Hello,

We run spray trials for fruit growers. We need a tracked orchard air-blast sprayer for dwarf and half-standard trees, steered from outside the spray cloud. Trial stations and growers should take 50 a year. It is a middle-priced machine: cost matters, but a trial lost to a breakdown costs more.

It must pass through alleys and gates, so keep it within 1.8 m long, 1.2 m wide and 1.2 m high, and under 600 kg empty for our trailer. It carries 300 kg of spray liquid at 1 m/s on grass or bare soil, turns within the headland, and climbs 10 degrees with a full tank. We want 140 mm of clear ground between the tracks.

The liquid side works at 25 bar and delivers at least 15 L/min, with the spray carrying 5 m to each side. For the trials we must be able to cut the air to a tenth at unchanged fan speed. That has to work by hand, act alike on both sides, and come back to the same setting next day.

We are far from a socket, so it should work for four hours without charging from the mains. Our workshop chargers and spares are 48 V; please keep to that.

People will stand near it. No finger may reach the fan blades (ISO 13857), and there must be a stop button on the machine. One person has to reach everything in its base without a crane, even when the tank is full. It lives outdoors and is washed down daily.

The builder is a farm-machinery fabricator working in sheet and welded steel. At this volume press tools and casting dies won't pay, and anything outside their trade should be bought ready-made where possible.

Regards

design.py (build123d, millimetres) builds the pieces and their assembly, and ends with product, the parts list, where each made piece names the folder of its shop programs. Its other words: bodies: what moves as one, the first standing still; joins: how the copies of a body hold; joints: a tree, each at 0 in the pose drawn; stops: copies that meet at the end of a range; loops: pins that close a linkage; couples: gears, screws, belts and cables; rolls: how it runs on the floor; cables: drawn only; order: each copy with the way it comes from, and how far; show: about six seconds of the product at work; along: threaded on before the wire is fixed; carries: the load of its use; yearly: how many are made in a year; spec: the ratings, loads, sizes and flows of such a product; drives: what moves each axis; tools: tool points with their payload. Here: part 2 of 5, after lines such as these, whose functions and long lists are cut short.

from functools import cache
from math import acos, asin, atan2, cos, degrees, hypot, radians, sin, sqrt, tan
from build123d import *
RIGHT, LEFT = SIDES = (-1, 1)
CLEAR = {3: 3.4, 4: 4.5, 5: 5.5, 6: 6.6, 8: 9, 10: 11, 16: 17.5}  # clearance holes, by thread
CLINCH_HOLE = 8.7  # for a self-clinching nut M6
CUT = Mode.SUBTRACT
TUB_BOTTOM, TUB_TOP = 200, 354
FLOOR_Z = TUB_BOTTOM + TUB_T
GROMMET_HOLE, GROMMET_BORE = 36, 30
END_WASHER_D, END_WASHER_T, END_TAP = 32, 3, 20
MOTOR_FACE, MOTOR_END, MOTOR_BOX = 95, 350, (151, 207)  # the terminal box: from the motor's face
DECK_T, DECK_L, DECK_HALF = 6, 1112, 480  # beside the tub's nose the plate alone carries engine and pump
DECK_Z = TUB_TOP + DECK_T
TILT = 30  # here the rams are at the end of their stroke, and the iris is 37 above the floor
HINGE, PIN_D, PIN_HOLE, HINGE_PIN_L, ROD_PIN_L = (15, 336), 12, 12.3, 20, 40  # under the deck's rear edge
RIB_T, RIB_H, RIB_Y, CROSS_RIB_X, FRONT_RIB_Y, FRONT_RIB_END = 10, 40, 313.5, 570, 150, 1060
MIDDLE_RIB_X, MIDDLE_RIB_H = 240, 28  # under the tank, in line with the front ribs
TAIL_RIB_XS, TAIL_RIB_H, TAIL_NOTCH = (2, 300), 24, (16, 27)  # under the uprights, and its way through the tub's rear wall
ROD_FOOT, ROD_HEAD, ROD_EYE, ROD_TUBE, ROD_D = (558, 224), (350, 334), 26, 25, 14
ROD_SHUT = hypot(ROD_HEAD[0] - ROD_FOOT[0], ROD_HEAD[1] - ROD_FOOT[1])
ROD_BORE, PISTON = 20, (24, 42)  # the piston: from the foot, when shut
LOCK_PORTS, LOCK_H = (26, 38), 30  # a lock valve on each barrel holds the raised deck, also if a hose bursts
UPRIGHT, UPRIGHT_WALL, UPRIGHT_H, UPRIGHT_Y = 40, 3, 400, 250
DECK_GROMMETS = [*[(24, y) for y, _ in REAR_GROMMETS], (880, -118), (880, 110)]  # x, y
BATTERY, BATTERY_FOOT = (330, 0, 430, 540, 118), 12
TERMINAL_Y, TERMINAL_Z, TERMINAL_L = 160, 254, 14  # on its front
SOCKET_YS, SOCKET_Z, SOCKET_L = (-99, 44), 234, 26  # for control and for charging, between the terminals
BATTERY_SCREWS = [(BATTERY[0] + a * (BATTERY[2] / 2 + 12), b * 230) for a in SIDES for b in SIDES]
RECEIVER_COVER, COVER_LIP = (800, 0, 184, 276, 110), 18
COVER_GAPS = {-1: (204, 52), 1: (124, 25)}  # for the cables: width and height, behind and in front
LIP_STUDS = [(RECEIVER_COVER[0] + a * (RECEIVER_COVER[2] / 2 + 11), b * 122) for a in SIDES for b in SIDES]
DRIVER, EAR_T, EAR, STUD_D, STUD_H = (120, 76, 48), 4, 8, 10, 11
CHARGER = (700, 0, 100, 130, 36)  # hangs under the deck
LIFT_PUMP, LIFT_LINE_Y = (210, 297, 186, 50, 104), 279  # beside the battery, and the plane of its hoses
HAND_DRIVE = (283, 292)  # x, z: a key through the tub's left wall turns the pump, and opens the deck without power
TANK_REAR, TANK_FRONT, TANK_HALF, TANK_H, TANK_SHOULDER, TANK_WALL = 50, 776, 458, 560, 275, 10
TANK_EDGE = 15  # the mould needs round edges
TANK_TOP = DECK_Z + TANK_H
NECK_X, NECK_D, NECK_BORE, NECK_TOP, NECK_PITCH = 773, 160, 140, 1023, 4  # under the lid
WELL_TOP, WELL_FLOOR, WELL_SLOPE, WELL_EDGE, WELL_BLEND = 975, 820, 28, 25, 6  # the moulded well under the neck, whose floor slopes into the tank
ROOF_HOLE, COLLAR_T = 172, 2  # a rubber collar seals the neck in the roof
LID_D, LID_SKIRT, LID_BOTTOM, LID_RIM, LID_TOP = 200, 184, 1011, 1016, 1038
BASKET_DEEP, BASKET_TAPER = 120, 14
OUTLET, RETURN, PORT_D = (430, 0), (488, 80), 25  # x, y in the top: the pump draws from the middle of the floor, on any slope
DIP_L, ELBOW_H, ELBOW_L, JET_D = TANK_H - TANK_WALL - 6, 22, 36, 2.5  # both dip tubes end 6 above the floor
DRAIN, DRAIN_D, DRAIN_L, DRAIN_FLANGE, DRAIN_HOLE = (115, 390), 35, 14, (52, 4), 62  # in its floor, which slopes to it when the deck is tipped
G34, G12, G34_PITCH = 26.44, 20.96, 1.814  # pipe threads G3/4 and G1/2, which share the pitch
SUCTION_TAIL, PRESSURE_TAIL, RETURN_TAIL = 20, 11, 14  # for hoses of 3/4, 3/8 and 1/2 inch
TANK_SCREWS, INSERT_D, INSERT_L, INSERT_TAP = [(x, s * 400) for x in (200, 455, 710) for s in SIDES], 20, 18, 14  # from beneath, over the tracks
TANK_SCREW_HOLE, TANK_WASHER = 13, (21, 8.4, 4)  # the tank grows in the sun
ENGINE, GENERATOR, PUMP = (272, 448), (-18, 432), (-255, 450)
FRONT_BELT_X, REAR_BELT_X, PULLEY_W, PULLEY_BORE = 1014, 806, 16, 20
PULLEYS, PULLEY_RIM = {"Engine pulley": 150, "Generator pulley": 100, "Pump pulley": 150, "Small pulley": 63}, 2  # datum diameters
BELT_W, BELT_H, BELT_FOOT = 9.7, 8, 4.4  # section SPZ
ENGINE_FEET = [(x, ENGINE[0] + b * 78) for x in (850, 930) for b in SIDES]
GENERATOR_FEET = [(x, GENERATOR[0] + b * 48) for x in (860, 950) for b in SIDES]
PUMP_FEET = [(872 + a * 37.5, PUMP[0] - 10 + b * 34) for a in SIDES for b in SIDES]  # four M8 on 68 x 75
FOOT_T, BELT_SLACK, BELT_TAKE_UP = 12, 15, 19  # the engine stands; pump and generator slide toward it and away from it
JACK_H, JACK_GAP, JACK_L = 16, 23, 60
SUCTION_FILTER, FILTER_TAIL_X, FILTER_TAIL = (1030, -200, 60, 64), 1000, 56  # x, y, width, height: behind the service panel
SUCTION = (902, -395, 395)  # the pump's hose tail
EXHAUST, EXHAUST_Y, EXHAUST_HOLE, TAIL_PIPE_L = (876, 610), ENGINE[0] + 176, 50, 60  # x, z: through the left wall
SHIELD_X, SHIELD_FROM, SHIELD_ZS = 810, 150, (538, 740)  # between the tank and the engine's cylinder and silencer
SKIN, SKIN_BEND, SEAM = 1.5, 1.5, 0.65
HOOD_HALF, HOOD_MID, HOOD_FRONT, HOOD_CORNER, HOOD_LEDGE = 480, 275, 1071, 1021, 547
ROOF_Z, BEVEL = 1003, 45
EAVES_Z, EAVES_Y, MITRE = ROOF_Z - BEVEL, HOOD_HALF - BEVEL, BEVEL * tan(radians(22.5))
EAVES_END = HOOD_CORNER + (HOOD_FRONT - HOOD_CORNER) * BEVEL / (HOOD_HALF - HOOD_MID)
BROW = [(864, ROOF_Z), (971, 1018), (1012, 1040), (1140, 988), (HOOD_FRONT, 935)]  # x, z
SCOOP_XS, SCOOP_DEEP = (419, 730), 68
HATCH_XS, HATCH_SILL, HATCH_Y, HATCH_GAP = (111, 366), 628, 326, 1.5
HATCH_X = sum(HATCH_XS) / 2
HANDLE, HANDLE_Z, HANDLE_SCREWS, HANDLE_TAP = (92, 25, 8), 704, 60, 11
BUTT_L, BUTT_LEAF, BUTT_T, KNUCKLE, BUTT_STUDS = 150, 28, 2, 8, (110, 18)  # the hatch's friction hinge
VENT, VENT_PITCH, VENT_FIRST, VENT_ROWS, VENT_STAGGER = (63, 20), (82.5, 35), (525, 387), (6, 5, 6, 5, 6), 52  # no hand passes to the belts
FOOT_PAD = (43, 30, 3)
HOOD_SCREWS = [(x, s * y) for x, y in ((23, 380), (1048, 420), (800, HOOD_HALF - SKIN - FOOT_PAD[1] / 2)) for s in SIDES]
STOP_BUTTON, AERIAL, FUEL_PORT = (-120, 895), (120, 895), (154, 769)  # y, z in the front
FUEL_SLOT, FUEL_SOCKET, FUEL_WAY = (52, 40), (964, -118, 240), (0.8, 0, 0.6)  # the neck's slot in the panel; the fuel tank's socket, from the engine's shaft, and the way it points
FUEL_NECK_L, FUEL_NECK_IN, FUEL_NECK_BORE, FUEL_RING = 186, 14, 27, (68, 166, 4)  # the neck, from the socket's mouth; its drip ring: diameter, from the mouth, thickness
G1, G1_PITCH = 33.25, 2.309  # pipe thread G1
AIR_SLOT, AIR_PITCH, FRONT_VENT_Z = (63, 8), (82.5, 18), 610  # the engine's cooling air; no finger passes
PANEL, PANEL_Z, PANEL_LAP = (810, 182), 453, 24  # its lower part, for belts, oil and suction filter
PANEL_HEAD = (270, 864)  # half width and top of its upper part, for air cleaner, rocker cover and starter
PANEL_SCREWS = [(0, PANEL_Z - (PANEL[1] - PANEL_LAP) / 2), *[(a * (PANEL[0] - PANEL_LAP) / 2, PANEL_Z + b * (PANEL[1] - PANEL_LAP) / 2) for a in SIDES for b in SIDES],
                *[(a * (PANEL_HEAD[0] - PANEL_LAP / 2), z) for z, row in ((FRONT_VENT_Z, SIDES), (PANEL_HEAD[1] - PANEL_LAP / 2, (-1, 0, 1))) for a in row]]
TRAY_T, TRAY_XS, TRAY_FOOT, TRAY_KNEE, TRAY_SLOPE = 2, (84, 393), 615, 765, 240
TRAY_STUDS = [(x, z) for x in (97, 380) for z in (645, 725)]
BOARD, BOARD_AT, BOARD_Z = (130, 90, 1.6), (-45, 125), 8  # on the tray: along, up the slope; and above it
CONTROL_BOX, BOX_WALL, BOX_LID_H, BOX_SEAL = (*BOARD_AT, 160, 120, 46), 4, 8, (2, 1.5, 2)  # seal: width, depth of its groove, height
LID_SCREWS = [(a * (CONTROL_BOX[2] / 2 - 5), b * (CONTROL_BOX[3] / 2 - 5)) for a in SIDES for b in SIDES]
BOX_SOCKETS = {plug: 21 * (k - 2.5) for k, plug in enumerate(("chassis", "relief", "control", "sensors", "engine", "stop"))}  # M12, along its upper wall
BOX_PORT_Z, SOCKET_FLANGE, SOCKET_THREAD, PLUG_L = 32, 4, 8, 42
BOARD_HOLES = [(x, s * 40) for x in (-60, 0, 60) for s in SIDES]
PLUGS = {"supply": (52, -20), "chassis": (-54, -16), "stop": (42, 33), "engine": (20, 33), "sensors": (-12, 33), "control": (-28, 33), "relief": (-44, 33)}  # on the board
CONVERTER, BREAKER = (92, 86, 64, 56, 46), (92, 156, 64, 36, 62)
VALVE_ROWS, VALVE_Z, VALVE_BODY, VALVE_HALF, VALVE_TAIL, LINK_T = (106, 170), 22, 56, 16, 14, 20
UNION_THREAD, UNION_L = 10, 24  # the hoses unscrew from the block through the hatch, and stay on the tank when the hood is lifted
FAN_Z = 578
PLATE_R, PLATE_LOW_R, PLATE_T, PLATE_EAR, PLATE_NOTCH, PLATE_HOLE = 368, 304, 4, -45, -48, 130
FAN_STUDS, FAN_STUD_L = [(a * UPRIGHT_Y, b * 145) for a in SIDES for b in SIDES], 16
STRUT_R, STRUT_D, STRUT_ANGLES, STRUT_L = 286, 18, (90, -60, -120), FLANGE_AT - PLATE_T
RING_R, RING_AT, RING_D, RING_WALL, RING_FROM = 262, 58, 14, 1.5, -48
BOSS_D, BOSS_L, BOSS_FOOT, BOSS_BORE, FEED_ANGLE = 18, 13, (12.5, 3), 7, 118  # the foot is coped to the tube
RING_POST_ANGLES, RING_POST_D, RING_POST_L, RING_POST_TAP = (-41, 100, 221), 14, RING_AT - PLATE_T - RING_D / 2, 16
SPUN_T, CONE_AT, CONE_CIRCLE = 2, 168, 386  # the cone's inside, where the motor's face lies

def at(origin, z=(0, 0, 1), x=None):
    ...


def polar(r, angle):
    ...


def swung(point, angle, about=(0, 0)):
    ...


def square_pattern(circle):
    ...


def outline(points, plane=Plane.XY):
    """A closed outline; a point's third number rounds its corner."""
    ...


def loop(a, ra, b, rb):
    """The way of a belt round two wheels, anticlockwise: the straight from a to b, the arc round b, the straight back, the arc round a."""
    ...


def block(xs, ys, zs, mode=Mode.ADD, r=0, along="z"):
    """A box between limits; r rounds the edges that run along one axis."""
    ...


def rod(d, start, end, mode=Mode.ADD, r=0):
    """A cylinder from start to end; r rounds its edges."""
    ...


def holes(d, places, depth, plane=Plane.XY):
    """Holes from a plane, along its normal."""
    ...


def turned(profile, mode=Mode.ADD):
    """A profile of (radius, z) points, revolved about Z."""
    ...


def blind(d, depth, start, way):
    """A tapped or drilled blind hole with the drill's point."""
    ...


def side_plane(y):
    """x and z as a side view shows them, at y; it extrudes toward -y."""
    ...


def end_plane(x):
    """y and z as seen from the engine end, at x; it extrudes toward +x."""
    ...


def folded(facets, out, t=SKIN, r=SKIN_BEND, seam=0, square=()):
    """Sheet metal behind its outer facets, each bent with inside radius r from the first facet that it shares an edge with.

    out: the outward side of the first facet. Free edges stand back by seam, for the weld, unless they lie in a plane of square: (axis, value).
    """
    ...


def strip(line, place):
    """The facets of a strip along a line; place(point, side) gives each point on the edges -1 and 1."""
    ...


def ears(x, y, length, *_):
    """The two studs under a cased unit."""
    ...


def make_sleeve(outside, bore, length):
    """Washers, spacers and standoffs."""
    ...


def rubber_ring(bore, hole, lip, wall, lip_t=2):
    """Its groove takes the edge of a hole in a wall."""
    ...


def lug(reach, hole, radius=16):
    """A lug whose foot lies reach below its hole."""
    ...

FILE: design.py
def make_track_motor():
    """Along z from its flange; the terminal box is on +y."""
    long = MOTOR_END - MOTOR_FACE
    with BuildPart() as motor:
        turned([(0, 0), (76, 0), (76, 14), (58, 14), (58, long - 60), (68, long - 60), (68, long, 12), (0, long)])
        with BuildSketch(Plane.XY.offset(28)):
            with PolarLocations(61, 48):
                Rectangle(12, 3)
        extrude(amount=long - 88)
        block((-26, 26), (50, 94), MOTOR_BOX, r=6, along="y")
        block((-29, 29), (88, 95), (MOTOR_BOX[0] - 3, MOTOR_BOX[1] + 3), r=7, along="y")
        block((-21, 21), (95, 99), (MOTOR_BOX[0] + 5, MOTOR_BOX[1] - 5), r=4, along="y")
        for a in SIDES:  # pads for the rating plate
            block((a * 54, a * 68), (-20, 20), (28, long - 60))
        rod(20, (0, 56, 98), (0, 70, 98))
        with Locations((0, 79, 98)):  # lifting eye
            Torus(9, 3)
        rod(25, (0, 0, 0), (0, 0, long - 20), CUT)
        rod(72, (0, 0, 44), (0, 0, 176), CUT)
        rod(92, (0, 0, long - 50), (0, 0, long - 36), CUT)
    return motor.part


def make_track_rotor():
    """Worm, shaft, magnets and brake disc."""
    long = MOTOR_END - MOTOR_FACE
    with BuildPart() as rotor:
        turned([(0, -MOTOR_FACE - 49.8), (12.4, -MOTOR_FACE - 49.8), (12.4, 45), (35.4, 45), (35.4, 175), (12.4, 175), (12.4, long - 49.7), (45, long - 49.7), (45, long - 36.3), (12.4, long - 36.3), (12.4, long - 20.2), (0, long - 20.2)])
    return rotor.part


# ---- the lifting rod, a bought hydraulic cylinder: along x from its foot
def make_rod_barrel():
    with BuildPart() as barrel:
        rod(30, (0, 0, -ROD_EYE / 2), (0, 0, ROD_EYE / 2))
        block((0, LOCK_PORTS[1] + 8), (-ROD_TUBE / 2, ROD_TUBE / 2), (-ROD_EYE / 2, ROD_EYE / 2))
        block((LOCK_PORTS[0] - 8, LOCK_PORTS[1] + 8), (0, LOCK_H), (-ROD_EYE / 2, ROD_EYE / 2))
        rod(ROD_TUBE, (LOCK_PORTS[1] + 8, 0, 0), (ROD_SHUT - 24, 0, 0))
        rod(ROD_BORE, (PISTON[0], 0, 0), (PISTON[1] + rod_stroke(), 0, 0), CUT)
        rod(ROD_D + 0.2, (PISTON[0], 0, 0), (ROD_SHUT, 0, 0), CUT)
        holes(PIN_D + 0.1, [(0, 0)], ROD_EYE, Plane.XY.offset(-ROD_EYE / 2))
    return barrel.part


def make_rod_ram():
    with BuildPart() as ram:
        rod(ROD_D, (PISTON[0], 0, 0), (ROD_SHUT, 0, 0))
        rod(ROD_BORE - 0.2, (PISTON[0], 0, 0), (PISTON[1], 0, 0))
        rod(26, (ROD_SHUT, 0, -ROD_EYE / 2), (ROD_SHUT, 0, ROD_EYE / 2))
        holes(PIN_D + 0.1, [(ROD_SHUT, 0)], ROD_EYE, Plane.XY.offset(-ROD_EYE / 2))
    return ram.part


def rod_stroke():
    x, z = swung(ROD_HEAD, TILT, HINGE)
    return hypot(x - ROD_FOOT[0], z - ROD_FOOT[1]) - ROD_SHUT


# ======== in the tub
def make_battery():
    length, width, height = BATTERY[2:]
    with BuildPart() as battery:
        block((-length / 2, length / 2), (-width / 2, width / 2), (0, height), r=4, along="all")
        for x, y in BATTERY_SCREWS:
            block((x - BATTERY[0] - 14, x - BATTERY[0] + 14), (y - 20, y + 20), (0, BATTERY_FOOT))
        block((-length / 2 - 5, length / 2 + 5), (-width / 2 + 10, width / 2 - 10), (0, BATTERY_FOOT))
        holes(8, [(x - BATTERY[0], y) for x, y in BATTERY_SCREWS], BATTERY_FOOT)
        for s in SIDES:
            rod(22, (length / 2, s * TERMINAL_Y, TERMINAL_Z - FLOOR_Z), (length / 2 + TERMINAL_L, s * TERMINAL_Y, TERMINAL_Z - FLOOR_Z))
        for y in SOCKET_YS:
            block((length / 2, length / 2 + SOCKET_L), (y - 14, y + 14), (SOCKET_Z - FLOOR_Z - 11, SOCKET_Z - FLOOR_Z + 11), r=3, along="x")
    return battery.part


def stud_places(length, studs):
    return [length * ((k + 0.5) / studs - 0.5) for k in range(studs)]


@cache
def make_unit(length, width, height, fins=0, studs=0):
    """A bought electrical unit in its case, with two ears."""
    with BuildPart() as unit:
        block((-length / 2, length / 2), (-width / 2, width / 2), (0, height), r=3)
        block((-length / 2 - 2 * EAR, length / 2 + 2 * EAR), (-12, 12), (0, EAR_T), r=4)
        holes(CLEAR[5], ears(0, 0, length), EAR_T)
        for k in range(fins):
            y = width * ((k + 1) / (fins + 1) - 0.5)
            block((-length / 2, length / 2), (y - 2.5, y + 2.5), (height - 8, height), CUT)
        for x in stud_places(length, studs):
            rod(STUD_D, (x, 0, height), (x, 0, height + STUD_H))
    return unit.part


def make_lift_pump():
    """Bought: the pump's block in front, its motor over the oil tank behind."""
    x, _, length, width, height = LIFT_PUMP
    front, half = length / 2, width / 2
    with BuildPart() as pump:
        block((front - 40, front), (-half, half), (0, height), r=2)
        block((-front, front - 40), (-half + 1, half - 1), (0, height - width), r=6, along="x")
        rod(width - 4, (30 - front, 0, height - half), (front - 38, 0, height - half), r=3)
        block((-front - 2 * EAR, front + 2 * EAR), (-12, 12), (0, EAR_T), r=4)
        holes(CLEAR[5], ears(0, 0, length), EAR_T)
        with BuildSketch(side_plane(half)):
            with Locations((HAND_DRIVE[0] - x, HAND_DRIVE[1] - FLOOR_Z)):
                RegularPolygon(3, 6, major_radius=False)
        extrude(amount=8, mode=CUT)
    return pump.part


def make_receiver_cover():
    length, width, height = RECEIVER_COVER[2:]
    x, y = length / 2, width / 2
    top = [(-x, -y, height), (x, -y, height), (x, y, height), (-x, y, height)]
    ends = [f for a in SIDES for f in strip([(a * x, height), (a * x, SKIN), (a * (x + COVER_LIP), SKIN)], lambda p, s: (p[0], s * y, p[1]))]
    flanks = [[(-x, b * y, height), (x, b * y, height), (x, b * y, 0), (-x, b * y, 0)] for b in SIDES]
    with BuildPart() as cover:
        add(folded([top, *ends, *flanks], (0, 0, 1), seam=SKIN + 0.1, square=[(2, 0), (0, x + COVER_LIP), (0, -x - COVER_LIP)]))
        holes(CLEAR[5], [(px - RECEIVER_COVER[0], py) for px, py in LIP_STUDS], SKIN)
        for a, (wide, high) in COVER_GAPS.items():
            block((a * (x - 5), a * (x + COVER_LIP)), (-wide / 2, wide / 2), (0, high), CUT)
    return cover.part


# ======== deck
def filter_studs():
    x, y, width = SUCTION_FILTER[:3]
    return [(x, y + dy) for dy, _ in ears(0, 0, width)]


def make_deck():
    with BuildPart() as deck:
        with BuildSketch():
            with Locations((DECK_L / 2, 0)):
                RectangleRounded(DECK_L, 2 * DECK_HALF, 3)
            with Locations(*[(x, y + (BELT_SLACK - BELT_TAKE_UP) / 2) for x, y in PUMP_FEET + GENERATOR_FEET]):
                SlotCenterToCenter(BELT_SLACK + BELT_TAKE_UP, CLEAR[8], rotation=90, mode=CUT)
        extrude(amount=DECK_T)
        holes(CLEAR[8], ENGINE_FEET, DECK_T)
        holes(TANK_SCREW_HOLE, TANK_SCREWS, DECK_T)
        holes(CLEAR[6], HOOD_SCREWS, DECK_T)
        holes(DRAIN_HOLE, [DRAIN], DECK_T)
        holes(5, ears(*CHARGER) + filter_studs(), DECK_T)
        holes(GROMMET_HOLE, DECK_GROMMETS, DECK_T)
    return deck.part


def make_jack_lug():
    return lug(JACK_H, 8, 12)


def make_deck_rib():
    """Its origin is the hinge."""
    top, end = TUB_TOP - HINGE[1], CROSS_RIB_X - HINGE[0]
    with BuildPart() as rib:
        extrude(outline([(-14, -14, 12), (20, -14), (70, top - RIB_H), (end, top - RIB_H), (end, top), (-6, top), (-14, 6, 8)]), RIB_T)
        holes(PIN_HOLE, [(0, 0), (ROD_HEAD[0] - HINGE[0], ROD_HEAD[1] - HINGE[1])], RIB_T)
    return rib.part


def make_head_lug():
    return lug(TUB_TOP - ROD_HEAD[1], 10, 15)


def make_cross_rib():
    """The cables pass under its middle."""
    half = [(RIB_Y + RIB_T, 0), (RIB_Y + RIB_T, -RIB_H), (140, -RIB_H), (115, 16 - RIB_H, 10)]
    with BuildPart() as rib:
        extrude(outline(half + [(-p[0], *p[1:]) for p in half[::-1]]), RIB_T)
    return rib.part


def make_front_rib():
    length = FRONT_RIB_END - CROSS_RIB_X - RIB_T
    with BuildPart() as rib:
        extrude(outline([(0, 0), (0, -RIB_H), (length - 120, -RIB_H), (length, -16), (length, 0)]), RIB_T)
    return rib.part


def make_middle_rib():
    length = CROSS_RIB_X - MIDDLE_RIB_X
    with BuildPart() as rib:
        extrude(outline([(0, 0), (0, -12), (100, -MIDDLE_RIB_H), (length, -MIDDLE_RIB_H), (length, 0)]), RIB_T)
    return rib.part


def make_tail_rib():
    """Leads the fan unit's overhanging weight from an upright into the deck."""
    rear, front = TAIL_RIB_XS
    with BuildPart() as rib:
        extrude(outline([(rear, 0), (rear, -TAIL_RIB_H, 8), (front - 120, -TAIL_RIB_H), (front, -8), (front, 0)]), RIB_T)
    return rib.part


def make_upright():
    with BuildPart() as upright:
        with BuildSketch():
            RectangleRounded(UPRIGHT, UPRIGHT, 2 * UPRIGHT_WALL)
            RectangleRounded(UPRIGHT - 2 * UPRIGHT_WALL, UPRIGHT - 2 * UPRIGHT_WALL, UPRIGHT_WALL, mode=CUT)
        extrude(amount=UPRIGHT_H)
    return upright.part


# ======== tank
@cache
def tank_body(inset=0, top=WELL_TOP):
    """The tank's outside, or the room that lies inset within it; top: where the filler well ends."""
    half = [(TANK_HALF - inset, DECK_Z + inset, TANK_EDGE + 2 - inset), (TANK_HALF - inset, TANK_TOP - inset, TANK_SHOULDER - inset)]
    floor = Plane((NECK_X, 0, WELL_FLOOR), z_dir=(-sin(radians(WELL_SLOPE)), 0, cos(radians(WELL_SLOPE))))
    with BuildPart() as well:
        with BuildSketch(Plane((NECK_X, 0, top), x_dir=(-1, 0, 0))):
            Circle(NECK_D / 2 - inset)
        extrude(amount=WELL_FLOOR - NECK_D - top)
        split(bisect_by=floor.offset(inset))
        fillet(well.faces().sort_by(Axis.Z)[0].edges(), WELL_EDGE - inset)
    with BuildPart() as seat:  # the wall forms over each insert, and stays closed
        foot = [(INSERT_D + inset, 0), (INSERT_D + inset, inset), (INSERT_D / 2 + inset, inset, 3)] if inset else [(INSERT_D / 2, 0)]
        turned([(0, 0), *foot, (INSERT_D / 2 + inset, INSERT_L + inset, 2 + inset), (0, INSERT_L + inset)])
    with BuildPart() as body:
        extrude(outline(half + [(-p[0], *p[1:]) for p in half[::-1]], end_plane(TANK_REAR + inset)), TANK_FRONT - TANK_REAR - 2 * inset)
        fillet(body.faces().sort_by(Axis.X)[0].edges() + body.faces().sort_by(Axis.X)[-1].edges(), TANK_EDGE - inset)
        add(well.part)
        fillet(body.edges(Select.NEW), WELL_BLEND + inset)
        with Locations(*[(*p, DECK_Z) for p in TANK_SCREWS]):
            add(seat.part, mode=CUT)
    return body.part


def make_tank():
    with BuildPart() as tank:
        add(tank_body())
        add(tank_body(TANK_WALL), mode=CUT)
        holes(PORT_D, [OUTLET, RETURN], 2 * TANK_WALL, Plane.XY.offset(TANK_TOP - 2 * TANK_WALL))
        holes(DRAIN_D, [DRAIN], TANK_WALL, Plane.XY.offset(DECK_Z))
    return tank.part


def make_tank_insert():
    """Bought: it is screwed to the mould and moulded in. Its knurl and grooves aren't drawn."""
    with BuildPart() as insert:
        turned([(0, 0), (INSERT_D / 2, 0), (INSERT_D / 2, INSERT_L, 2), (0, INSERT_L)])
        holes(8, [(0, 0)], INSERT_TAP)
    return insert.part


def make_drain_socket():
    """Bought: a driver takes it by the blind holes and spins its flange onto the floor. z points up into the tank."""
    flange, thick = DRAIN_FLANGE
    with BuildPart() as socket:
        turned([(G34 / 2, 0), (flange / 2, 0), (flange / 2, thick), (DRAIN_D / 2, thick), (DRAIN_D / 2, DRAIN_L), (G34 / 2, DRAIN_L)])
        holes(5, square_pattern(flange - 8), thick / 2)
    return socket.part


def make_drain_valve():
    """Bought; it opens when a hose is coupled to its swivel outlet on +y. z points up into the tank."""
    with BuildPart() as valve:
        with BuildSketch():
            RegularPolygon(16, 6, major_radius=False)
        extrude(amount=-26)
        rod(G34, (0, 0, 0), (0, 0, DRAIN_L - 1))
        rod(18, (0, 0, -14), (0, 40, -14), r=1)
        rod(16, (0, 0, -20), (0, 0, DRAIN_L), CUT)
    return valve.part


def make_tank_fitting(jets):
    """Bought: a dip tube whose flange is spun onto the tank's top, with a hose tail on +x. The return's ends in four jets, which sweep the floor and stir the mix."""
    tail = RETURN_TAIL if jets else SUCTION_TAIL
    with BuildPart() as fitting:
        turned([(0, -DIP_L), (11, -DIP_L), (11, -TANK_WALL - 3), (PORT_D / 2, -TANK_WALL), (PORT_D / 2, 0), (19, 0), (19, 4), (PORT_D / 2, 4), (PORT_D / 2, ELBOW_H + 14), (0, ELBOW_H + 14)])
        rod(tail, (0, 0, ELBOW_H), (ELBOW_L, 0, ELBOW_H))
        rod(tail - 4, (0, 0, ELBOW_H), (ELBOW_L, 0, ELBOW_H), CUT)
        rod(17, (0, 0, 4 * jets - DIP_L), (0, 0, ELBOW_H + 10), CUT)
        for p in square_pattern(PORT_D) * jets:
            rod(JET_D, (0, 0, 10 - DIP_L), (*p, 10 - DIP_L), CUT)
    return fitting.part


def make_suction_filter():
    """Bought: the inlet is on top, with its cock, the outlet on -y."""
    x, _, width, height = SUCTION_FILTER
    tail, z = FILTER_TAIL_X - x, SUCTION[2] - DECK_Z
    with BuildPart() as case:
        block((-12, 12), (-width / 2 - 2 * EAR, width / 2 + 2 * EAR), (0, EAR_T), r=4)
        block((tail - 16, -6), (-16, 16), (0, z))
        rod(width, (tail - 30, 0, z), (0, 0, z), r=4)
        rod(width - 8, (-8, 0, z), (32, 0, z), r=6)
        rod(32, (tail, 0, z), (tail, 0, height + 30))
        rod(12, (tail, 0, height + 16), (tail + 24, 0, height + 16))
        block((tail + 22, tail + 28), (-6, 6), (height + 8, height + 56), r=3, along="x")
        for d, mode in ((SUCTION_TAIL, Mode.ADD), (SUCTION_TAIL - 4, CUT)):
            rod(d, (tail, 0, z), (tail, 0, height + FILTER_TAIL), mode)
            rod(d, (tail, -12, z), (tail, -FILTER_TAIL, z), mode)
        rod(width - 16, (tail - 24, 0, z), (26, 0, z), CUT)
        holes(CLEAR[5], [(0, y) for y, _ in ears(0, 0, width)], EAR_T)
    return case.part


def make_filler_neck():
    """Bought, with the lid's thread. The well is faced to height from the tank's floor, and the neck butt welded on."""
    return make_sleeve(NECK_D, NECK_BORE, NECK_TOP - WELL_TOP)


def make_neck_collar():
    return rubber_ring(NECK_D, ROOF_HOLE, ROOF_HOLE + 8, SKIN, COLLAR_T)


def make_filler_lid():
    seat = NECK_TOP + 2
    with BuildPart() as lid:
        with BuildSketch(Plane.XZ):
            with BuildLine():
                Polyline((0, seat), (NECK_D / 2, seat), (NECK_D / 2, LID_BOTTOM), (LID_SKIRT / 2, LID_BOTTOM), (LID_SKIRT / 2, LID_RIM), (LID_D / 2, LID_RIM), (LID_D / 2, LID_RIM + 4))
                TangentArc((0, LID_TOP), (LID_D / 2, LID_RIM + 4), tangent=(1, 0))
                Line((0, LID_TOP), (0, seat))
            make_face()
        revolve(axis=Axis.Z)
    return lid.part


def make_strainer():
    """Bought."""
    r, rim = NECK_BORE / 2 - 0.5, NECK_D / 2 - 0.5
    with BuildPart() as basket:
        turned([(0, -BASKET_DEEP), (r - BASKET_TAPER, -BASKET_DEEP), (r, 0), (rim, 0), (rim, 2), (r - 1.5, 2), (r - BASKET_TAPER - 1.5, 1.5 - BASKET_DEEP), (0, 1.5 - BASKET_DEEP)])
        with BuildSketch(Plane.XY.offset(-BASKET_DEEP)):
            with GridLocations(8, 0, 9, 1):
                SlotOverall(76, 2, rotation=90)
        extrude(amount=1.5, mode=CUT)
        with BuildSketch(Plane.XY.offset(8 - BASKET_DEEP)):
            with PolarLocations(r - BASKET_TAPER / 2, 24, 7.5):
                Rectangle(2 * BASKET_TAPER, 2)
        extrude(amount=BASKET_DEEP - 24, mode=CUT)
    return basket.part


# ======== engine set, bought: x as in the product, y and z from each shaft
SHAFT_ENDS = (REAR_BELT_X - PULLEY_W / 2, FRONT_BELT_X + PULLEY_W / 2)
COLLARS = (REAR_BELT_X + PULLEY_W / 2, FRONT_BELT_X - PULLEY_W / 2)


def tapped_feet(feet, shaft):
    return [(x, y - shaft[0], DECK_Z - shaft[1]) for x, y in feet]


def make_engine():
    base = DECK_Z - ENGINE[1]
    with BuildPart() as engine:
        block((834, 946), (-98, 98), (base, base + FOOT_T), r=8)
        block((COLLARS[0] + 8, 956), (-66, 78), (base + FOOT_T, 82), r=22, along="x")
        rod(168, (950, 0, 0), (COLLARS[1] - 6, 0, 0), r=14)
        extrude(outline([(-80, 20), (80, 20), (62, 96), (30, 176, 8), (-48, 176, 8), (-66, 96)], end_plane(940)), 50)
        for panel in ([(-55, 126), (43, 126), (27, 168, 3), (-44, 168, 3)], [(-60, 94), (55, 94), (46, 119), (-55, 119)]):  # pressed into the cowl
            extrude(outline(panel, end_plane(988)), 2, mode=CUT)
        rod(64, (944, 80, 34), (976, 80, 34), r=10)  # over the starter's pinion
        rod(14, (880, -66, 36), (880, -122, 36))  # the governor's shaft, with its knob and lever
        rod(28, (874, -122, 36), (892, -122, 36), r=3)
        block((884, 888), (-130, -122), (-10, 30))
        rod(20, (924, -56, 62), (924, -88, 96))  # injection pump
        rod(10, (924, -84, 90), (924, -84, 112))
        rod(18, (925, 70, -44), (925, 100, -26))  # oil filler
        for x, y, _ in tapped_feet(ENGINE_FEET, ENGINE):
            rod(20, (x, y, base + FOOT_T), (x, y, base + FOOT_T + 8))
        block((850, 940), (-42, 42), (82, 176))
        for z in range(96, 170, 14):
            block((838, 940), (-54, 54), (z, z + 4), r=10)
        rod(PULLEY_BORE + 0.2, (COLLARS[0], 0, 0), (COLLARS[1], 0, 0), CUT)
        rod(112, (850, 0, 0), (920, 0, 0), CUT)
        rod(152, (962, 0, 0), (990, 0, 0), CUT)
        holes(8, [p[:2] for p in tapped_feet(ENGINE_FEET, ENGINE)], FOOT_T, Plane.XY.offset(base))
    return engine.part


def make_rocker_cover():
    with BuildPart() as cover:
        block((846, 985), (-58, 48), (176, 198), r=8, along="all")
        block((856, 960), (-50, 40), (196, 214), r=6)
        for x in (876, 906, 936):
            block((x, x + 6), (-46, 36), (214, 218))
        for x, y in ((864, -42), (952, -42), (864, 32), (952, 32)):  # its screws
            rod(9, (x, y, 214), (x, y, 220))
        with Locations(at((900, 16, 228), (1, 0, 0))):
            Torus(12, 3.5)
    return cover.part


def make_fuel_tank():
    with BuildPart() as tank:
        block((846, 976), (-164, -70), (112, 210), r=14, along="all")
        block((880, 930), (-70, -54), (124, 170))
        block((908, 912), (-167, -70), (109, 213), r=16, along="x")  # the seam of its halves
        block((974.5, 976), (-147, -87), (129, 193), CUT, r=6, along="x")
        mouth, way = Vector(FUEL_SOCKET), Vector(FUEL_WAY)
        rod(42, mouth - way * 82, mouth)  # the slanting filler socket
        rod(28, mouth - way * 90, mouth, CUT)
        rod(G1, mouth - way * 18, mouth, CUT)
        rod(12, (956, -134, 100), (956, -134, 114))
        rod(18, (956, -134, 107), (956, -134, 116))
    return tank.part


def make_air_cleaner():
    with BuildPart() as cleaner:
        rod(122, (994, 82, 162), (1018, 82, 162), r=8)
        rod(125, (1003, 82, 162), (1006, 82, 162))  # the cover's rim
        rod(26, (1015, 82, 162), (1018, 82, 162), CUT)
        with BuildSketch(end_plane(1015)):
            with Locations((82, 162)):
                RegularPolygon(6.5, 6, major_radius=False)
        extrude(amount=6)
        rod(30, (930, 82, 140), (996, 82, 140))
        block((924, 940), (54, 96), (124, 156))
        block((996, 1014), (16, 50), (100, 124), r=4, along="y")
    return cleaner.part


def make_silencer():
    x, y, z = EXHAUST[0], EXHAUST_Y - ENGINE[0], EXHAUST[1] - ENGINE[1]
    with BuildPart() as silencer:
        extrude(outline([(92, 110), (150, 104), (y, 130), (y, 196), (152, 222), (104, 222), (92, 200)], end_plane(834)), 84)
        block((860, 900), (54, 92), (124, 156))
        with BuildSketch(end_plane(916)):  # the slots of its shield
            with Locations((156, z)):
                with GridLocations(0, 16, 1, 4):
                    SlotOverall(24, 5)
        extrude(amount=2, mode=CUT)
        rod(G34, (x, y, z), (x, y - 16, z), CUT)
    return silencer.part


def make_tail_pipe():
    """Bought: it is screwed into the silencer through the hood's wall, and a sleeve keeps hands and paint from it."""
    with BuildPart() as pipe:
        turned([(10, -12), (G34 / 2, -12), (G34 / 2, 0), (20, 0), (20, TAIL_PIPE_L), (19, TAIL_PIPE_L), (19, 4), (11.5, 4), (11.5, TAIL_PIPE_L - 4), (10, TAIL_PIPE_L - 4)])
        for a, b in zip(square_pattern(32), square_pattern(44)):  # for a hook spanner
            rod(6, (*a, TAIL_PIPE_L - 12), (*b, TAIL_PIPE_L - 12), CUT)
    return pipe.part


def make_starter():
    with BuildPart() as starter:
        rod(56, (846, 114, 34), (940, 114, 34), r=6)
        rod(30, (866, 112, 74), (930, 112, 74), r=4)
        block((900, 940), (78, 100), (14, 54))
    return starter.part


def machine_shaft(start, end, collars, keys):
    """A shaft with its keys, collars and tapped ends; keys: the middles of its pulleys."""
    with BuildPart() as shaft:
        rod(PULLEY_BORE, (start, 0, 0), (end, 0, 0))
        for x0, x1 in collars:
            rod(24, (x0, 0, 0), (x1, 0, 0))
        for x in keys:
            block((x - 6, x + 6), (-3, 3), (0, PULLEY_BORE / 2 + 2.5))
            way = 1 if x < start + PULLEY_W else -1
            rod(8, (start if way > 0 else end, 0, 0), ((start if way > 0 else end) + way * END_TAP, 0, 0), CUT)
    return shaft.part


def make_crankshaft():
    with BuildPart() as crank:
        add(machine_shaft(SHAFT_ENDS[0] + 1, SHAFT_ENDS[1] - 1, [(COLLARS[0], COLLARS[0] + 7.8), (COLLARS[1] - 5.8, COLLARS[1])], (REAR_BELT_X, FRONT_BELT_X)))
        for x in (856, 900):
            rod(84, (x, 0, -10), (x + 14, 0, -10))  # webs
        rod(30, (870, 0, 16), (900, 0, 16))
        rod(148, (965, 0, 0), (987, 0, 0))  # flywheel
    return crank.part


def make_generator():
    base, face = DECK_Z - GENERATOR[1], COLLARS[1] - 6
    with BuildPart() as generator:
        block((840, 970), (-62, 62), (base, base + FOOT_T), r=6)
        extrude(outline([(-44, -62), (44, -62), (64, -40), (64, 40), (42, 64), (-42, 64), (-64, 40), (-64, -40)], end_plane(832)), 100)
        block((face - 14, face), (-69, 69), (-67, 67), r=10, along="x")
        holes(10, [(a * 55, b * 53) for a in SIDES for b in SIDES], 14, end_plane(face - 14))
        block((856, 916), (-36, 36), (60, 78), r=5)
        block((862, 910), (-30, 30), (78, 81), r=4)  # the terminal box's lid
        extrude(outline([(-42, -60), (42, -60), (61, -38), (61, 38), (40, 61), (-40, 61), (-61, 38), (-61, -38)], end_plane(932)), face - 14 - 932)
        rod(50, (958, -65, 4), (958, 65, 4), r=2)  # side covers
        rod(14, (948, -64, -30), (948, 64, -30))
        rod(110, (face, 0, 0), (face + 3, 0, 0))  # the flange's spigot
        rod(72, (face, 0, 0), (face + 3, 0, 0), CUT)
        rod(PULLEY_BORE + 0.2, (850, 0, 0), (face, 0, 0), CUT)
        rod(81, (870, 0, 0), (960, 0, 0), CUT)
        holes(8, [p[:2] for p in tapped_feet(GENERATOR_FEET, GENERATOR)], FOOT_T, Plane.XY.offset(base))
    return generator.part


def make_generator_rotor():
    with BuildPart() as rotor:
        add(machine_shaft(850.2, SHAFT_ENDS[1] - 1, [(COLLARS[1] - 5.8, COLLARS[1])], (FRONT_BELT_X,)))
        rod(80, (870.3, 0, 0), (959.7, 0, 0))
    return rotor.part


def make_pump():
    base, rear, front = DECK_Z - PUMP[1], COLLARS[0] + 8, 922
    with BuildPart() as pump:
        block((rear, front), (-68, 48), (base, base + 4))
        block((rear + 4, front - 4), (-62, 42), (base, -52))
        block((rear, front), (-66, 46), (-58, -54))
        extrude(outline([(-66, -54), (34, -54, 8), (58, -6, 46), (42, 48, 30), (-66, 36)], end_plane(rear)), front - rear)
        rod(24, (872, 40, -4), (872, 57, -4), r=2)  # oil sight glass
        rod(62, (front, 0, 0), (front + 8, 0, 0), r=3)
        block((rear + 6, front - 6), (-112, -66), (-26, 30))
        block((rear + 2, front - 2), (-74, -66), (-30, 34))
        block((rear + 1, front - 1), (-116, -108), (-28, 32))
        block((front - 9, front - 6), (-104, -78), (-18, 22), CUT, r=3, along="x")
        block((rear + 2, front - 2), (-186, -112), (-20, 26), r=8, along="x")
        for x in (842, 872, 902):
            rod(22, (x, -186, 2), (x, -202, 2))
            rod(20, (x, -128, 26), (x, -128, 36))
            rod(12, (x, -88, 30), (x, -88, 38))
        block((846, 898), (-176, -138), (26, 48), r=5)
        rod(26, (872, -156, 48), (872, -156, 64))
        rod(62, (872, -154, 64), (872, -154, 120), r=10)  # air chamber, its seam and its dome
        rod(62, (872, -154, 84), (872, -154, 200), r=24)
        rod(65, (872, -154, 172), (872, -154, 175))
        rod(8, (872, -156, 55), (872, -120, 55))
        x, y, z = SUCTION[0], SUCTION[1] - PUMP[0], SUCTION[2] - PUMP[1]
        rod(26, (872, y, -18), (872, y, z - 14))  # suction, G3/4
        rod(SUCTION_TAIL, (872, y, z), (x, y, z))
        rod(16, (898, -156, 38), (906, -156, 38))  # delivery, G1/2
        rod(PRESSURE_TAIL, (906, -156, 38), (920, -156, 38))
        rod(PULLEY_BORE + 0.2, (rear, 0, 0), (front - 8, 0, 0), CUT)
        rod(52, (rear + 16, 0, 0), (front - 22, 0, 0), CUT)
        holes(8, [p[:2] for p in tapped_feet(PUMP_FEET, PUMP)], FOOT_T, Plane.XY.offset(base))
    return pump.part


def make_pump_crank():
    with BuildPart() as crank:
        add(machine_shaft(SHAFT_ENDS[0] + 1, 913.8, [(COLLARS[0], COLLARS[0] + 7.8)], (REAR_BELT_X,)))
        for k in range(3):
            rod(36, (838.3 + 22 * k, *polar(6, 120 * k)), (855.7 + 22 * k, *polar(6, 120 * k)))
    return crank.part


def belt_section(r, grow=0):
    """The belt where it lies in a pulley of outside radius r."""
    return [(r - BELT_H, -BELT_FOOT / 2 - grow), (r, -BELT_W / 2 - grow), (r, BELT_W / 2 + grow), (r - BELT_H, BELT_FOOT / 2 + grow)]


def make_pulley(d):
    r, half = d / 2 + PULLEY_RIM, PULLEY_W / 2
    with BuildPart() as pulley:
        turned([(r - 13, -half), (r, -half), (r, half), (r - 13, half)])
        rod(34 if d > 70 else d - 20, (0, 0, -half), (0, 0, half))
        if d > 70:
            with BuildSketch():
                with PolarLocations(r / 2, 5):
                    Rectangle(r - 22, 9)
            extrude(amount=3, both=True)
            with BuildSketch():  # a rib along each spoke
                with PolarLocations(r / 2, 5):
                    Rectangle(r - 22, 3)
            extrude(amount=6, both=True)
        turned(belt_section(r, 0.02), CUT)
        rod(PULLEY_BORE, (0, 0, -half), (0, 0, half), CUT)
        block((0, PULLEY_BORE / 2 + 2.8), (-3, 3), (-half, half), CUT)
    return pulley.part


def make_belt(a, da, b, db):
    way = loop(a, da / 2 + PULLEY_RIM, b, db / 2 + PULLEY_RIM)
    start, ahead = way.edges()[0] @ 0, way.edges()[0] % 0
    with BuildPart() as belt:
        sweep(outline(belt_section(0), Plane(start, (ahead.Y, -ahead.X, 0), -ahead)), way)
    return belt.part


# ======== hood
def vents():
    return [(VENT_FIRST[0] + VENT_STAGGER * (row % 2) + k * VENT_PITCH[0], VENT_FIRST[1] + row * VENT_PITCH[1]) for row, count in enumerate(VENT_ROWS) for k in range(count)]


def mirrored(piece):
    with BuildPart() as other:
        add(piece)
        mirror(about=Plane.XZ, mode=Mode.REPLACE)
    return other.part

@cache
def hood_wall():
    y, under, (h0, h1) = HOOD_HALF, SKIN - SEAM + 0.1, HATCH_XS
    plan = [(0, HOOD_MID), (0, EAVES_Y), (BEVEL, y)]
    flank = [(BEVEL, DECK_Z), (HOOD_FRONT, DECK_Z), (HOOD_FRONT, HOOD_LEDGE), (HOOD_CORNER - 5, HOOD_LEDGE), (HOOD_CORNER - 5, HOOD_LEDGE + 1), (HOOD_CORNER, HOOD_LEDGE + 1),
             (HOOD_CORNER, EAVES_Z - 2), (HOOD_CORNER - 5, EAVES_Z - 2), (HOOD_CORNER - 5, EAVES_Z), (h1, EAVES_Z), (h1, HATCH_SILL), (h0, HATCH_SILL), (h0, EAVES_Z), (BEVEL, EAVES_Z)]
    front = [(HOOD_CORNER, y, HOOD_LEDGE + 1), (HOOD_FRONT, HOOD_MID, HOOD_LEDGE + 1), (HOOD_FRONT, HOOD_MID, ROOF_Z - under), (EAVES_END, EAVES_Y, ROOF_Z - under), (HOOD_CORNER, y, EAVES_Z - 2)]
    with BuildPart() as wall:
        add(folded([*strip(plan, lambda p, s: (*p, EAVES_Z if s > 0 else DECK_Z)), [(x, y, z) for x, z in flank], front], (-1, 0, 0), seam=SEAM, square=[(2, DECK_Z), (0, HOOD_FRONT)]))
        with BuildSketch(side_plane(y)):
            with Locations(*vents()):
                SlotOverall(*VENT)
        extrude(amount=SKIN, mode=CUT)
        holes(5, TRAY_STUDS, SKIN, side_plane(y))
    return wall.part


def make_left_hood_wall():
    with BuildPart() as wall:
        add(hood_wall())
        holes(EXHAUST_HOLE, [EXHAUST], SKIN, side_plane(HOOD_HALF))
    return wall.part


def make_right_hood_wall():
    return mirrored(hood_wall())


def make_heat_shield():
    """It stands out from the left wall, braced by its upper flange."""
    x, (low, high), near, far = SHIELD_X, SHIELD_ZS, SHIELD_FROM, HOOD_HALF - SKIN
    flange = lambda z, reach: [(x, near, z), (x, far, z), (x + reach, far, z), (x + 16, near, z)]
    with BuildPart() as shield:
        add(folded([[(x, near, low), (x, far, low), (x, far, high), (x, near, high)], flange(low, 16), flange(high, 90)], (-1, 0, 0)))
    return shield.part


def scoop_plan():
    """The scoop's corners at the eaves, and above them on the roof."""
    (x0, x1), y = SCOOP_XS, HOOD_HALF
    low = [(x0, y), (x0 + SCOOP_DEEP, y - SCOOP_DEEP), (x1 - SCOOP_DEEP, y - SCOOP_DEEP), (x1, y)]
    return [(*p, EAVES_Z) for p in low], [(p[0] + way * MITRE, p[1] - BEVEL, ROOF_Z) for p, way in zip(low, (-1, -1, 1, 1))]


@cache
def make_left_shoulder():
    (low, high), (h0, h1) = scoop_plan(), HATCH_XS
    roof, eaves = (lambda x, y: (x, y, ROOF_Z)), (lambda x, y: (x, y, EAVES_Z))
    rear = [roof(BEVEL, HOOD_MID), roof(BEVEL, EAVES_Y - MITRE), roof(BEVEL + MITRE, EAVES_Y), roof(h0, EAVES_Y)]
    below = [eaves(0, HOOD_MID), eaves(0, EAVES_Y), eaves(BEVEL, HOOD_HALF), eaves(h0, HOOD_HALF)]
    top = [*rear, roof(h0, HATCH_Y), roof(h1, HATCH_Y), roof(h1, EAVES_Y), *high, roof(EAVES_END, EAVES_Y), roof(HOOD_FRONT, HOOD_MID)]
    bevels = [[a, b, d, c] for a, b, c, d in zip(rear, rear[1:], below, below[1:])]
    bevels += [[roof(h1, EAVES_Y), high[0], low[0], eaves(h1, HOOD_HALF)], [high[3], roof(EAVES_END, EAVES_Y), eaves(HOOD_CORNER, HOOD_HALF), low[3]]]
    with BuildPart() as shoulder:
        add(folded([top, *bevels], (0, 0, 1), seam=SEAM, square=[(1, HOOD_MID)]))
        hinge_room()
        holes(4, butt_studs(-1), SKIN, Plane.XY.offset(ROOF_Z - SKIN))
    return shoulder.part


def make_right_shoulder():
    return mirrored(make_left_shoulder())


def make_scoop():
    low, high = scoop_plan()
    low[0], low[3] = [(x + way * SKIN, y - SKIN, z) for (x, y, z), way in ((low[0], 1), (low[3], -1))]
    with BuildPart() as scoop:
        add(folded([low, *[[a, b, d, c] for a, b, c, d in zip(low, low[1:], high, high[1:])]], (0, 0, 1), seam=SEAM, square=[(1, HOOD_HALF - SKIN)]))
    return scoop.part


def make_roof():
    with BuildPart() as roof:
        add(folded(strip([(BEVEL + SEAM, ROOF_Z), *BROW], lambda p, s: (p[0], s * HOOD_MID, p[1])), (0, 0, 1)))
        holes(ROOF_HOLE, [(NECK_X, 0)], SKIN, Plane.XY.offset(ROOF_Z - SKIN))
        (x0, z0), (x1, z1) = BROW[-2:]
        with BuildSketch(Plane(((x0 + x1) / 2, 0, (z0 + z1) / 2), (0, 1, 0), (z1 - z0, 0, x0 - x1))):  # the engine's hot air leaves under the brow
            with GridLocations(*AIR_PITCH, 6, 3):
                SlotOverall(*AIR_SLOT)
        extrude(amount=SKIN, mode=CUT)
    return roof.part


def make_brow_cheek():
    (x0, z0), (x1, z1) = BROW[:2]
    with BuildPart() as cheek:
        extrude(outline([(x0 + 20, z0), (x0 + 20, z0 + 20 * (z1 - z0) / (x1 - x0)), *BROW[1:4], (HOOD_FRONT + 0.2, BROW[4][1]), (HOOD_FRONT + 0.2, ROOF_Z)]), SKIN)
    return cheek.part


def panel_corners(inset=0):
    """y and z of the service panel, or of the opening that lies inset within it."""
    wide, narrow, low, step, top = PANEL[0] / 2 - inset, PANEL_HEAD[0] - inset, PANEL_Z - PANEL[1] / 2 + inset, PANEL_Z + PANEL[1] / 2 - inset, PANEL_HEAD[1] - inset
    half = [(wide, low), (wide, step), (narrow, step), (narrow, top)]
    return [(s * y, z, 10) for s in (LEFT, RIGHT) for y, z in half[::s]]


def make_front_wall():
    y, x, top, ledge = HOOD_HALF - SKIN, HOOD_FRONT, BROW[4][1], HOOD_MID + 5
    half = [(y, DECK_Z), (y, HOOD_LEDGE), (ledge, HOOD_LEDGE), (ledge, HOOD_LEDGE - 6), (HOOD_MID - 0.2, HOOD_LEDGE - 6), (HOOD_MID - 0.2, top)]
    ledges = [[(x, s * ledge, HOOD_LEDGE), (x, s * y, HOOD_LEDGE), (HOOD_CORNER, s * y, HOOD_LEDGE), (HOOD_CORNER, s * ledge, HOOD_LEDGE)] for s in SIDES]
    with BuildPart() as wall:
        add(folded([[(x, *p) for p in half] + [(x, -p[0], p[1]) for p in half[::-1]], *ledges], (1, 0, 0)))
        extrude(outline(panel_corners(PANEL_LAP), end_plane(x - SKIN)), SKIN, mode=CUT)
        holes(CLINCH_HOLE, PANEL_SCREWS, SKIN, end_plane(x - SKIN))
        holes(22.3, [STOP_BUTTON], SKIN, end_plane(x - SKIN))
        holes(16.3, [AERIAL], SKIN, end_plane(x - SKIN))
    return wall.part


def make_service_panel():
    with BuildPart() as panel:
        with BuildSketch():
            add(outline(panel_corners()))
            for z, columns, rows in ((PANEL_Z, 9, 7), (FRONT_VENT_Z, 6, 5)):
                with Locations((0, z)):
                    with GridLocations(*AIR_PITCH, columns, rows):
                        SlotOverall(*AIR_SLOT, mode=CUT)
            with Locations(FUEL_PORT):
                SlotOverall(*FUEL_SLOT, rotation=90, mode=CUT)
        extrude(amount=SKIN)
        holes(CLEAR[6], PANEL_SCREWS, SKIN)
    return panel.part


def make_fuel_neck():
    """Bought, as is its cap: it is screwed into the fuel tank through the service panel. z = 0 is the socket's mouth, and z points out of the tank."""
    ring, start, thick = FUEL_RING
    with BuildPart() as neck:
        rod(G1, (0, 0, -FUEL_NECK_IN), (0, 0, FUEL_NECK_L))
        rod(ring, (0, 0, start), (0, 0, start + thick))
        holes(FUEL_NECK_BORE, [(0, 0)], FUEL_NECK_IN + FUEL_NECK_L, Plane.XY.offset(-FUEL_NECK_IN))
    return neck.part


def make_fuel_cap():
    """z = 0 lies on the neck's end."""
    with BuildPart() as cap:
        turned([(0, 0), (G1 / 2, 0), (G1 / 2, -12), (24, -12), (24, 5, 2.5), (0, 5)])
    return cap.part


def make_rear_panel():
    behind = Plane((0, 0, FAN_Z), (0, -1, 0), (-1, 0, 0)).offset(-SKIN)
    with BuildPart() as panel:
        add(folded(strip([(0, DECK_Z), (0, EAVES_Z), (BEVEL - 0.5, ROOF_Z - 0.5)], lambda p, s: (p[0], s * (HOOD_MID - 1), p[1])), (-1, 0, 0)))
        holes(CLEAR[10], FAN_STUDS, SKIN, behind)
        holes(18, [polar(STRUT_R, STRUT_ANGLES[0]), *[polar(RING_R, a) for a in RING_POST_ANGLES]], SKIN, behind)  # for screw heads
        holes(PLATE_HOLE, [(0, 0)], SKIN, behind)
        extrude(feed_slot(behind), SKIN, mode=CUT)
    return panel.part


def make_hood_foot():
    with BuildPart() as foot:
        Box(*FOOT_PAD, align=(Align.CENTER, Align.CENTER, Align.MIN))
        holes(CLINCH_HOLE, [(0, 0)], FOOT_PAD[2])
    return foot.part


def butt_studs(leaf):
    """leaf: -1 on the shoulder, 1 on the hatch."""
    return [(HATCH_X + a * BUTT_STUDS[0] / 2, HATCH_Y + leaf * BUTT_STUDS[1]) for a in SIDES]


def hinge_room():
    block((HATCH_X - BUTT_L / 2 - 1, HATCH_X + BUTT_L / 2 + 1), (HATCH_Y - KNUCKLE / 2 - 1, HATCH_Y + KNUCKLE / 2 + 1), (ROOF_Z - SKIN, ROOF_Z), CUT)


def make_hatch():
    half = (HATCH_XS[1] - HATCH_XS[0]) / 2 - HATCH_GAP
    line = [(HATCH_Y + HATCH_GAP, ROOF_Z), (EAVES_Y, ROOF_Z), (HOOD_HALF, EAVES_Z), (HOOD_HALF, HATCH_SILL + HATCH_GAP)]
    with BuildPart() as hatch:
        add(folded(strip(line, lambda p, s: (HATCH_X + s * half, *p)), (0, 0, 1)))
        hinge_room()
        holes(4, butt_studs(1), SKIN, Plane.XY.offset(ROOF_Z - SKIN))
        holes(CLEAR[4], [(HATCH_X + a * HANDLE_SCREWS / 2, HANDLE_Z) for a in SIDES], SKIN, side_plane(HOOD_HALF))
    return hatch.part


def make_hatch_handle():
    with BuildPart() as handle:
        Box(*HANDLE, align=(Align.CENTER, Align.MIN, Align.CENTER))
        for a in SIDES:
            blind(4, HANDLE_TAP, (a * HANDLE_SCREWS / 2, 0, 0), (0, 1, 0))
    return handle.part


def make_hinge_leaf(leaf):
    """Bought. leaf: -1 has the outer knuckles and the pin, 1 the middle knuckle."""
    end, third, under = BUTT_L / 2, BUTT_L / 6, -SKIN - BUTT_T
    spans = [(-end, -third), (third, end)] if leaf < 0 else [(0.2 - third, third - 0.2)]
    with BuildPart() as hinge:
        block((-end, end), (leaf * (KNUCKLE / 2 + 0.5), leaf * BUTT_LEAF), (under, -SKIN))
        for x0, x1 in spans:
            rod(KNUCKLE, (x0, 0, 0), (x1, 0, 0))
            block((x0, x1), (0, leaf * KNUCKLE), (under, -SKIN))
        rod(4 if leaf < 0 else 4.05, (-end, 0, 0), (end, 0, 0), Mode.ADD if leaf < 0 else CUT)
        holes(CLEAR[4], [(x - HATCH_X, y - HATCH_Y) for x, y in butt_studs(leaf)], BUTT_T, Plane.XY.offset(under))
    return hinge.part


# The left tray's sloping face: x rearward from the hatch's middle, y up the slope.
SLOPE = Plane((HATCH_X, HOOD_HALF - SKIN, TRAY_KNEE), (-1, 0, 0), (0, 1, 1))


def tray():
    y, run = HOOD_HALF - SKIN, TRAY_SLOPE * sqrt(0.5)
    line = [(y, TRAY_FOOT), (y, TRAY_KNEE), (y - run, TRAY_KNEE + run), (y - run, TRAY_KNEE + run + 14)]
    with BuildPart() as shelf:
        add(folded(strip(line, lambda p, s: (TRAY_XS[s > 0], *p)), (0, 1, 0), TRAY_T, TRAY_T))
        holes(CLEAR[5], TRAY_STUDS, TRAY_T, side_plane(y))
        holes(12, [(HATCH_X + a * HANDLE_SCREWS / 2, HANDLE_Z) for a in SIDES], TRAY_T, side_plane(y))
    return shelf.part


def control_studs():
    return [p for unit in (CONTROL_BOX, CONVERTER, BREAKER) for p in ears(*unit)]


def make_control_tray():
    with BuildPart() as shelf:
        add(tray())
        holes(5, control_studs(), TRAY_T, SLOPE.offset(-TRAY_T))
    return shelf.part


# The valve block's sections in the order of the flow, on their tray: along, up the slope.
THREE_WAY, FILTER, SAFETY, RELIEF, CONTROL, SENSORS = [(VALVE_BODY * k, VALVE_ROWS[row]) for k, row in ((-1, 0), (0, 0), (1, 0), (1, 1), (0, 1), (-1, 1))]
GALLERY_Y, VALVE_END = sum(VALVE_ROWS) / 2, 1.5 * VALVE_BODY
VALVE_PORTS = (VALVE_ROWS[0], GALLERY_Y, VALVE_ROWS[1])  # from the pump, to the tank, to the spray ring
VALVE_STUDS = [(-VALVE_BODY, VALVE_ROWS[0] - VALVE_HALF - EAR), (-VALVE_BODY, VALVE_ROWS[1] + VALVE_HALF + EAR), (VALVE_END + LINK_T + EAR, GALLERY_Y)]


def make_valve_tray():
    with BuildPart() as shelf:
        add(tray())
        holes(5, VALVE_STUDS, TRAY_T, SLOPE.offset(-TRAY_T))
    return shelf.part


def box_inside(grow=0, z=0):
    """The control box's inside, which leaves the corners to the lid's screws."""
    x, y, corner = CONTROL_BOX[2] / 2 - BOX_WALL + grow, CONTROL_BOX[3] / 2 - BOX_WALL + grow, 12 + 0.6 * grow
    half = [(x - corner, -y), (x, corner - y), (x, y - corner), (x - corner, y)]
    return outline(half + [(-a, -b) for a, b in half], Plane.XY.offset(z))


def box_ports():
    """On the control box's outside: where each socket and the supply's gland stands, and the way it points."""
    length, width = CONTROL_BOX[2:4]
    return [*[((x, width / 2, BOX_PORT_Z), (0, 1, 0)) for x in BOX_SOCKETS.values()], ((length / 2, PLUGS["supply"][1], BOX_PORT_Z), (1, 0, 0))]


def make_control_box():
    """Bought, with its ports tapped: it keeps rain, wash water and spray from the board."""
    length, width, height = CONTROL_BOX[2:]
    with BuildPart() as box:
        add(make_unit(length, width, height))
        extrude(box_inside(z=2.5), height, mode=CUT)
        for p in BOARD_HOLES:
            rod(7, (*p, 0), (*p, BOARD_Z))
        holes(3, BOARD_HOLES, 6, Plane.XY.offset(BOARD_Z - 6))
        holes(4, LID_SCREWS, 12, Plane.XY.offset(height - 12))
        for start, way in box_ports():
            rod(12, start, Vector(start) - Vector(way) * BOX_WALL, CUT)
    return box.part


def make_box_seal():
    """z = 0 is the box's rim, which presses it into the lid's groove."""
    width, deep, high = BOX_SEAL
    with BuildPart() as seal:
        extrude(box_inside((BOX_WALL + width) / 2, deep - high), high)
        extrude(box_inside((BOX_WALL - width) / 2, deep - high), high, mode=CUT)
    return seal.part


def make_box_lid():
    length, width = CONTROL_BOX[2:4]
    with BuildPart() as lid:
        block((-length / 2, length / 2), (-width / 2, width / 2), (0, BOX_LID_H), r=3)
        extrude(box_inside(), BOX_LID_H - 2.5, mode=CUT)
        add(make_box_seal(), mode=CUT)
        holes(CLEAR[4], LID_SCREWS, BOX_LID_H)
    return lid.part


def make_box_socket():
    with BuildPart() as socket:
        with BuildSketch():
            RegularPolygon(7.5, 6, major_radius=False)
        extrude(amount=SOCKET_FLANGE)
        rod(12, (0, 0, -BOX_WALL), (0, 0, SOCKET_FLANGE + SOCKET_THREAD))
    return socket.part


def make_box_plug():
    with BuildPart() as plug:
        turned([(6, 0), (7.5, 0), (7.5, 14), (6.5, 14), (6.5, PLUG_L - 12), (4.5, PLUG_L), (0, PLUG_L), (0, SOCKET_THREAD + 1), (6, SOCKET_THREAD + 1)])
    return plug.part


def make_control_board():
    with BuildPart() as board:
        with BuildSketch():
            Rectangle(*BOARD[:2])
            with Locations(*BOARD_HOLES):
                Circle(1.6, mode=CUT)
        extrude(amount=BOARD[2])
    return board.part


def make_valve_block():
    """Bought: two rows of sections on tie rods. The gallery between them gathers what the three-way, safety and relief valves return to the tank."""
    half, top, link, tip = VALVE_BODY / 2, VALVE_Z + 16, VALVE_END + LINK_T / 2, -VALVE_END - VALVE_TAIL
    with BuildPart() as valves:
        block((-VALVE_END, VALVE_END + LINK_T), (VALVE_ROWS[0] - VALVE_HALF, VALVE_ROWS[1] + VALVE_HALF), (0, top - 3))
        for x, y in (THREE_WAY, FILTER, SAFETY, RELIEF, CONTROL, SENSORS):
            block((x - half + 1, x + half - 1), (y - VALVE_HALF, y + VALVE_HALF), (0, top))
        for x, y in VALVE_STUDS:
            block((x - EAR, x + EAR), (y - EAR, y + EAR), (0, EAR_T))
        holes(CLEAR[5], VALVE_STUDS, EAR_T)
        with Locations((*THREE_WAY, top)):
            rod(14, (12, 0, 0), (12, 0, 10))
            block((6, 18), (-6, 34), (10, 14))  # lever
            rod(10, (-14, 0, 0), (-14, 0, 8))
            rod(34, (-14, -6, 22), (-14, 8, 22))  # gauge
        with Locations((*FILTER, top)):
            rod(40, (0, 0, 0), (0, 0, 44), r=6)
        with Locations((*SAFETY, top)):
            rod(22, (0, 0, 0), (0, 0, 26))
            rod(30, (0, 0, 26), (0, 0, 38), r=3)
        with Locations((*RELIEF, top), (*CONTROL, top)):
            block((-22, 22), (-18, 18), (0, 40), r=5)  # motors
        with Locations((*SENSORS, top)):
            rod(20, (-12, 0, 0), (-12, 0, 16))  # flow
            rod(18, (14, 0, 0), (14, 0, 34))  # pressure
        for y, bore, end in zip(VALVE_PORTS, (8, 10, 8), (link, VALVE_BODY, link)):
            rod(G12, (-VALVE_END, y, VALVE_Z), (tip, y, VALVE_Z))
            rod(bore, (tip, y, VALVE_Z), (end, y, VALVE_Z), CUT)
        rod(10, (link, VALVE_ROWS[0] - 5, VALVE_Z), (link, VALVE_ROWS[1] + 5, VALVE_Z), CUT)
    return valves.part


def make_hose_union(tail, bore):
    """Bought: a hand nut G1/2 with a hose tail, which shuts when it is unscrewed. z = 0 lies on the port's end."""
    with BuildPart() as union:
        turned([(G12 / 2, -UNION_THREAD), (13.5, -UNION_THREAD), (13.5, 8), (tail / 2, 8), (tail / 2, UNION_L), (bore / 2, UNION_L), (bore / 2, 0), (G12 / 2, 0)])
    return union.part


def make_stop_button():
    with BuildPart() as button:
        turned([(0, -40), (10, -40), (10, -16), (11, -16), (11, 0), (15, 0), (15, 8), (8, 8), (8, 16), (20, 16), (20, 28, 8), (0, 28)])
    return button.part


def make_aerial():
    with BuildPart() as aerial:
        turned([(0, -12), (8, -12), (8, 0), (23, 0), (21, 15, 6), (0, 15)])
    return aerial.part


# ======== fan unit: z runs rearward from the hood's rear wall, x to the right side, y up
def feed_slot(plane=Plane.XY):
    x, y = polar(RING_R, FEED_ANGLE)
    with BuildSketch(plane) as slot:
        with Locations((x - 14, y)):
            SlotOverall(52, 24)
    return slot.sketch


def cone_studs():
    return [polar(CONE_CIRCLE / 2, 60 * k) for k in range(6)]
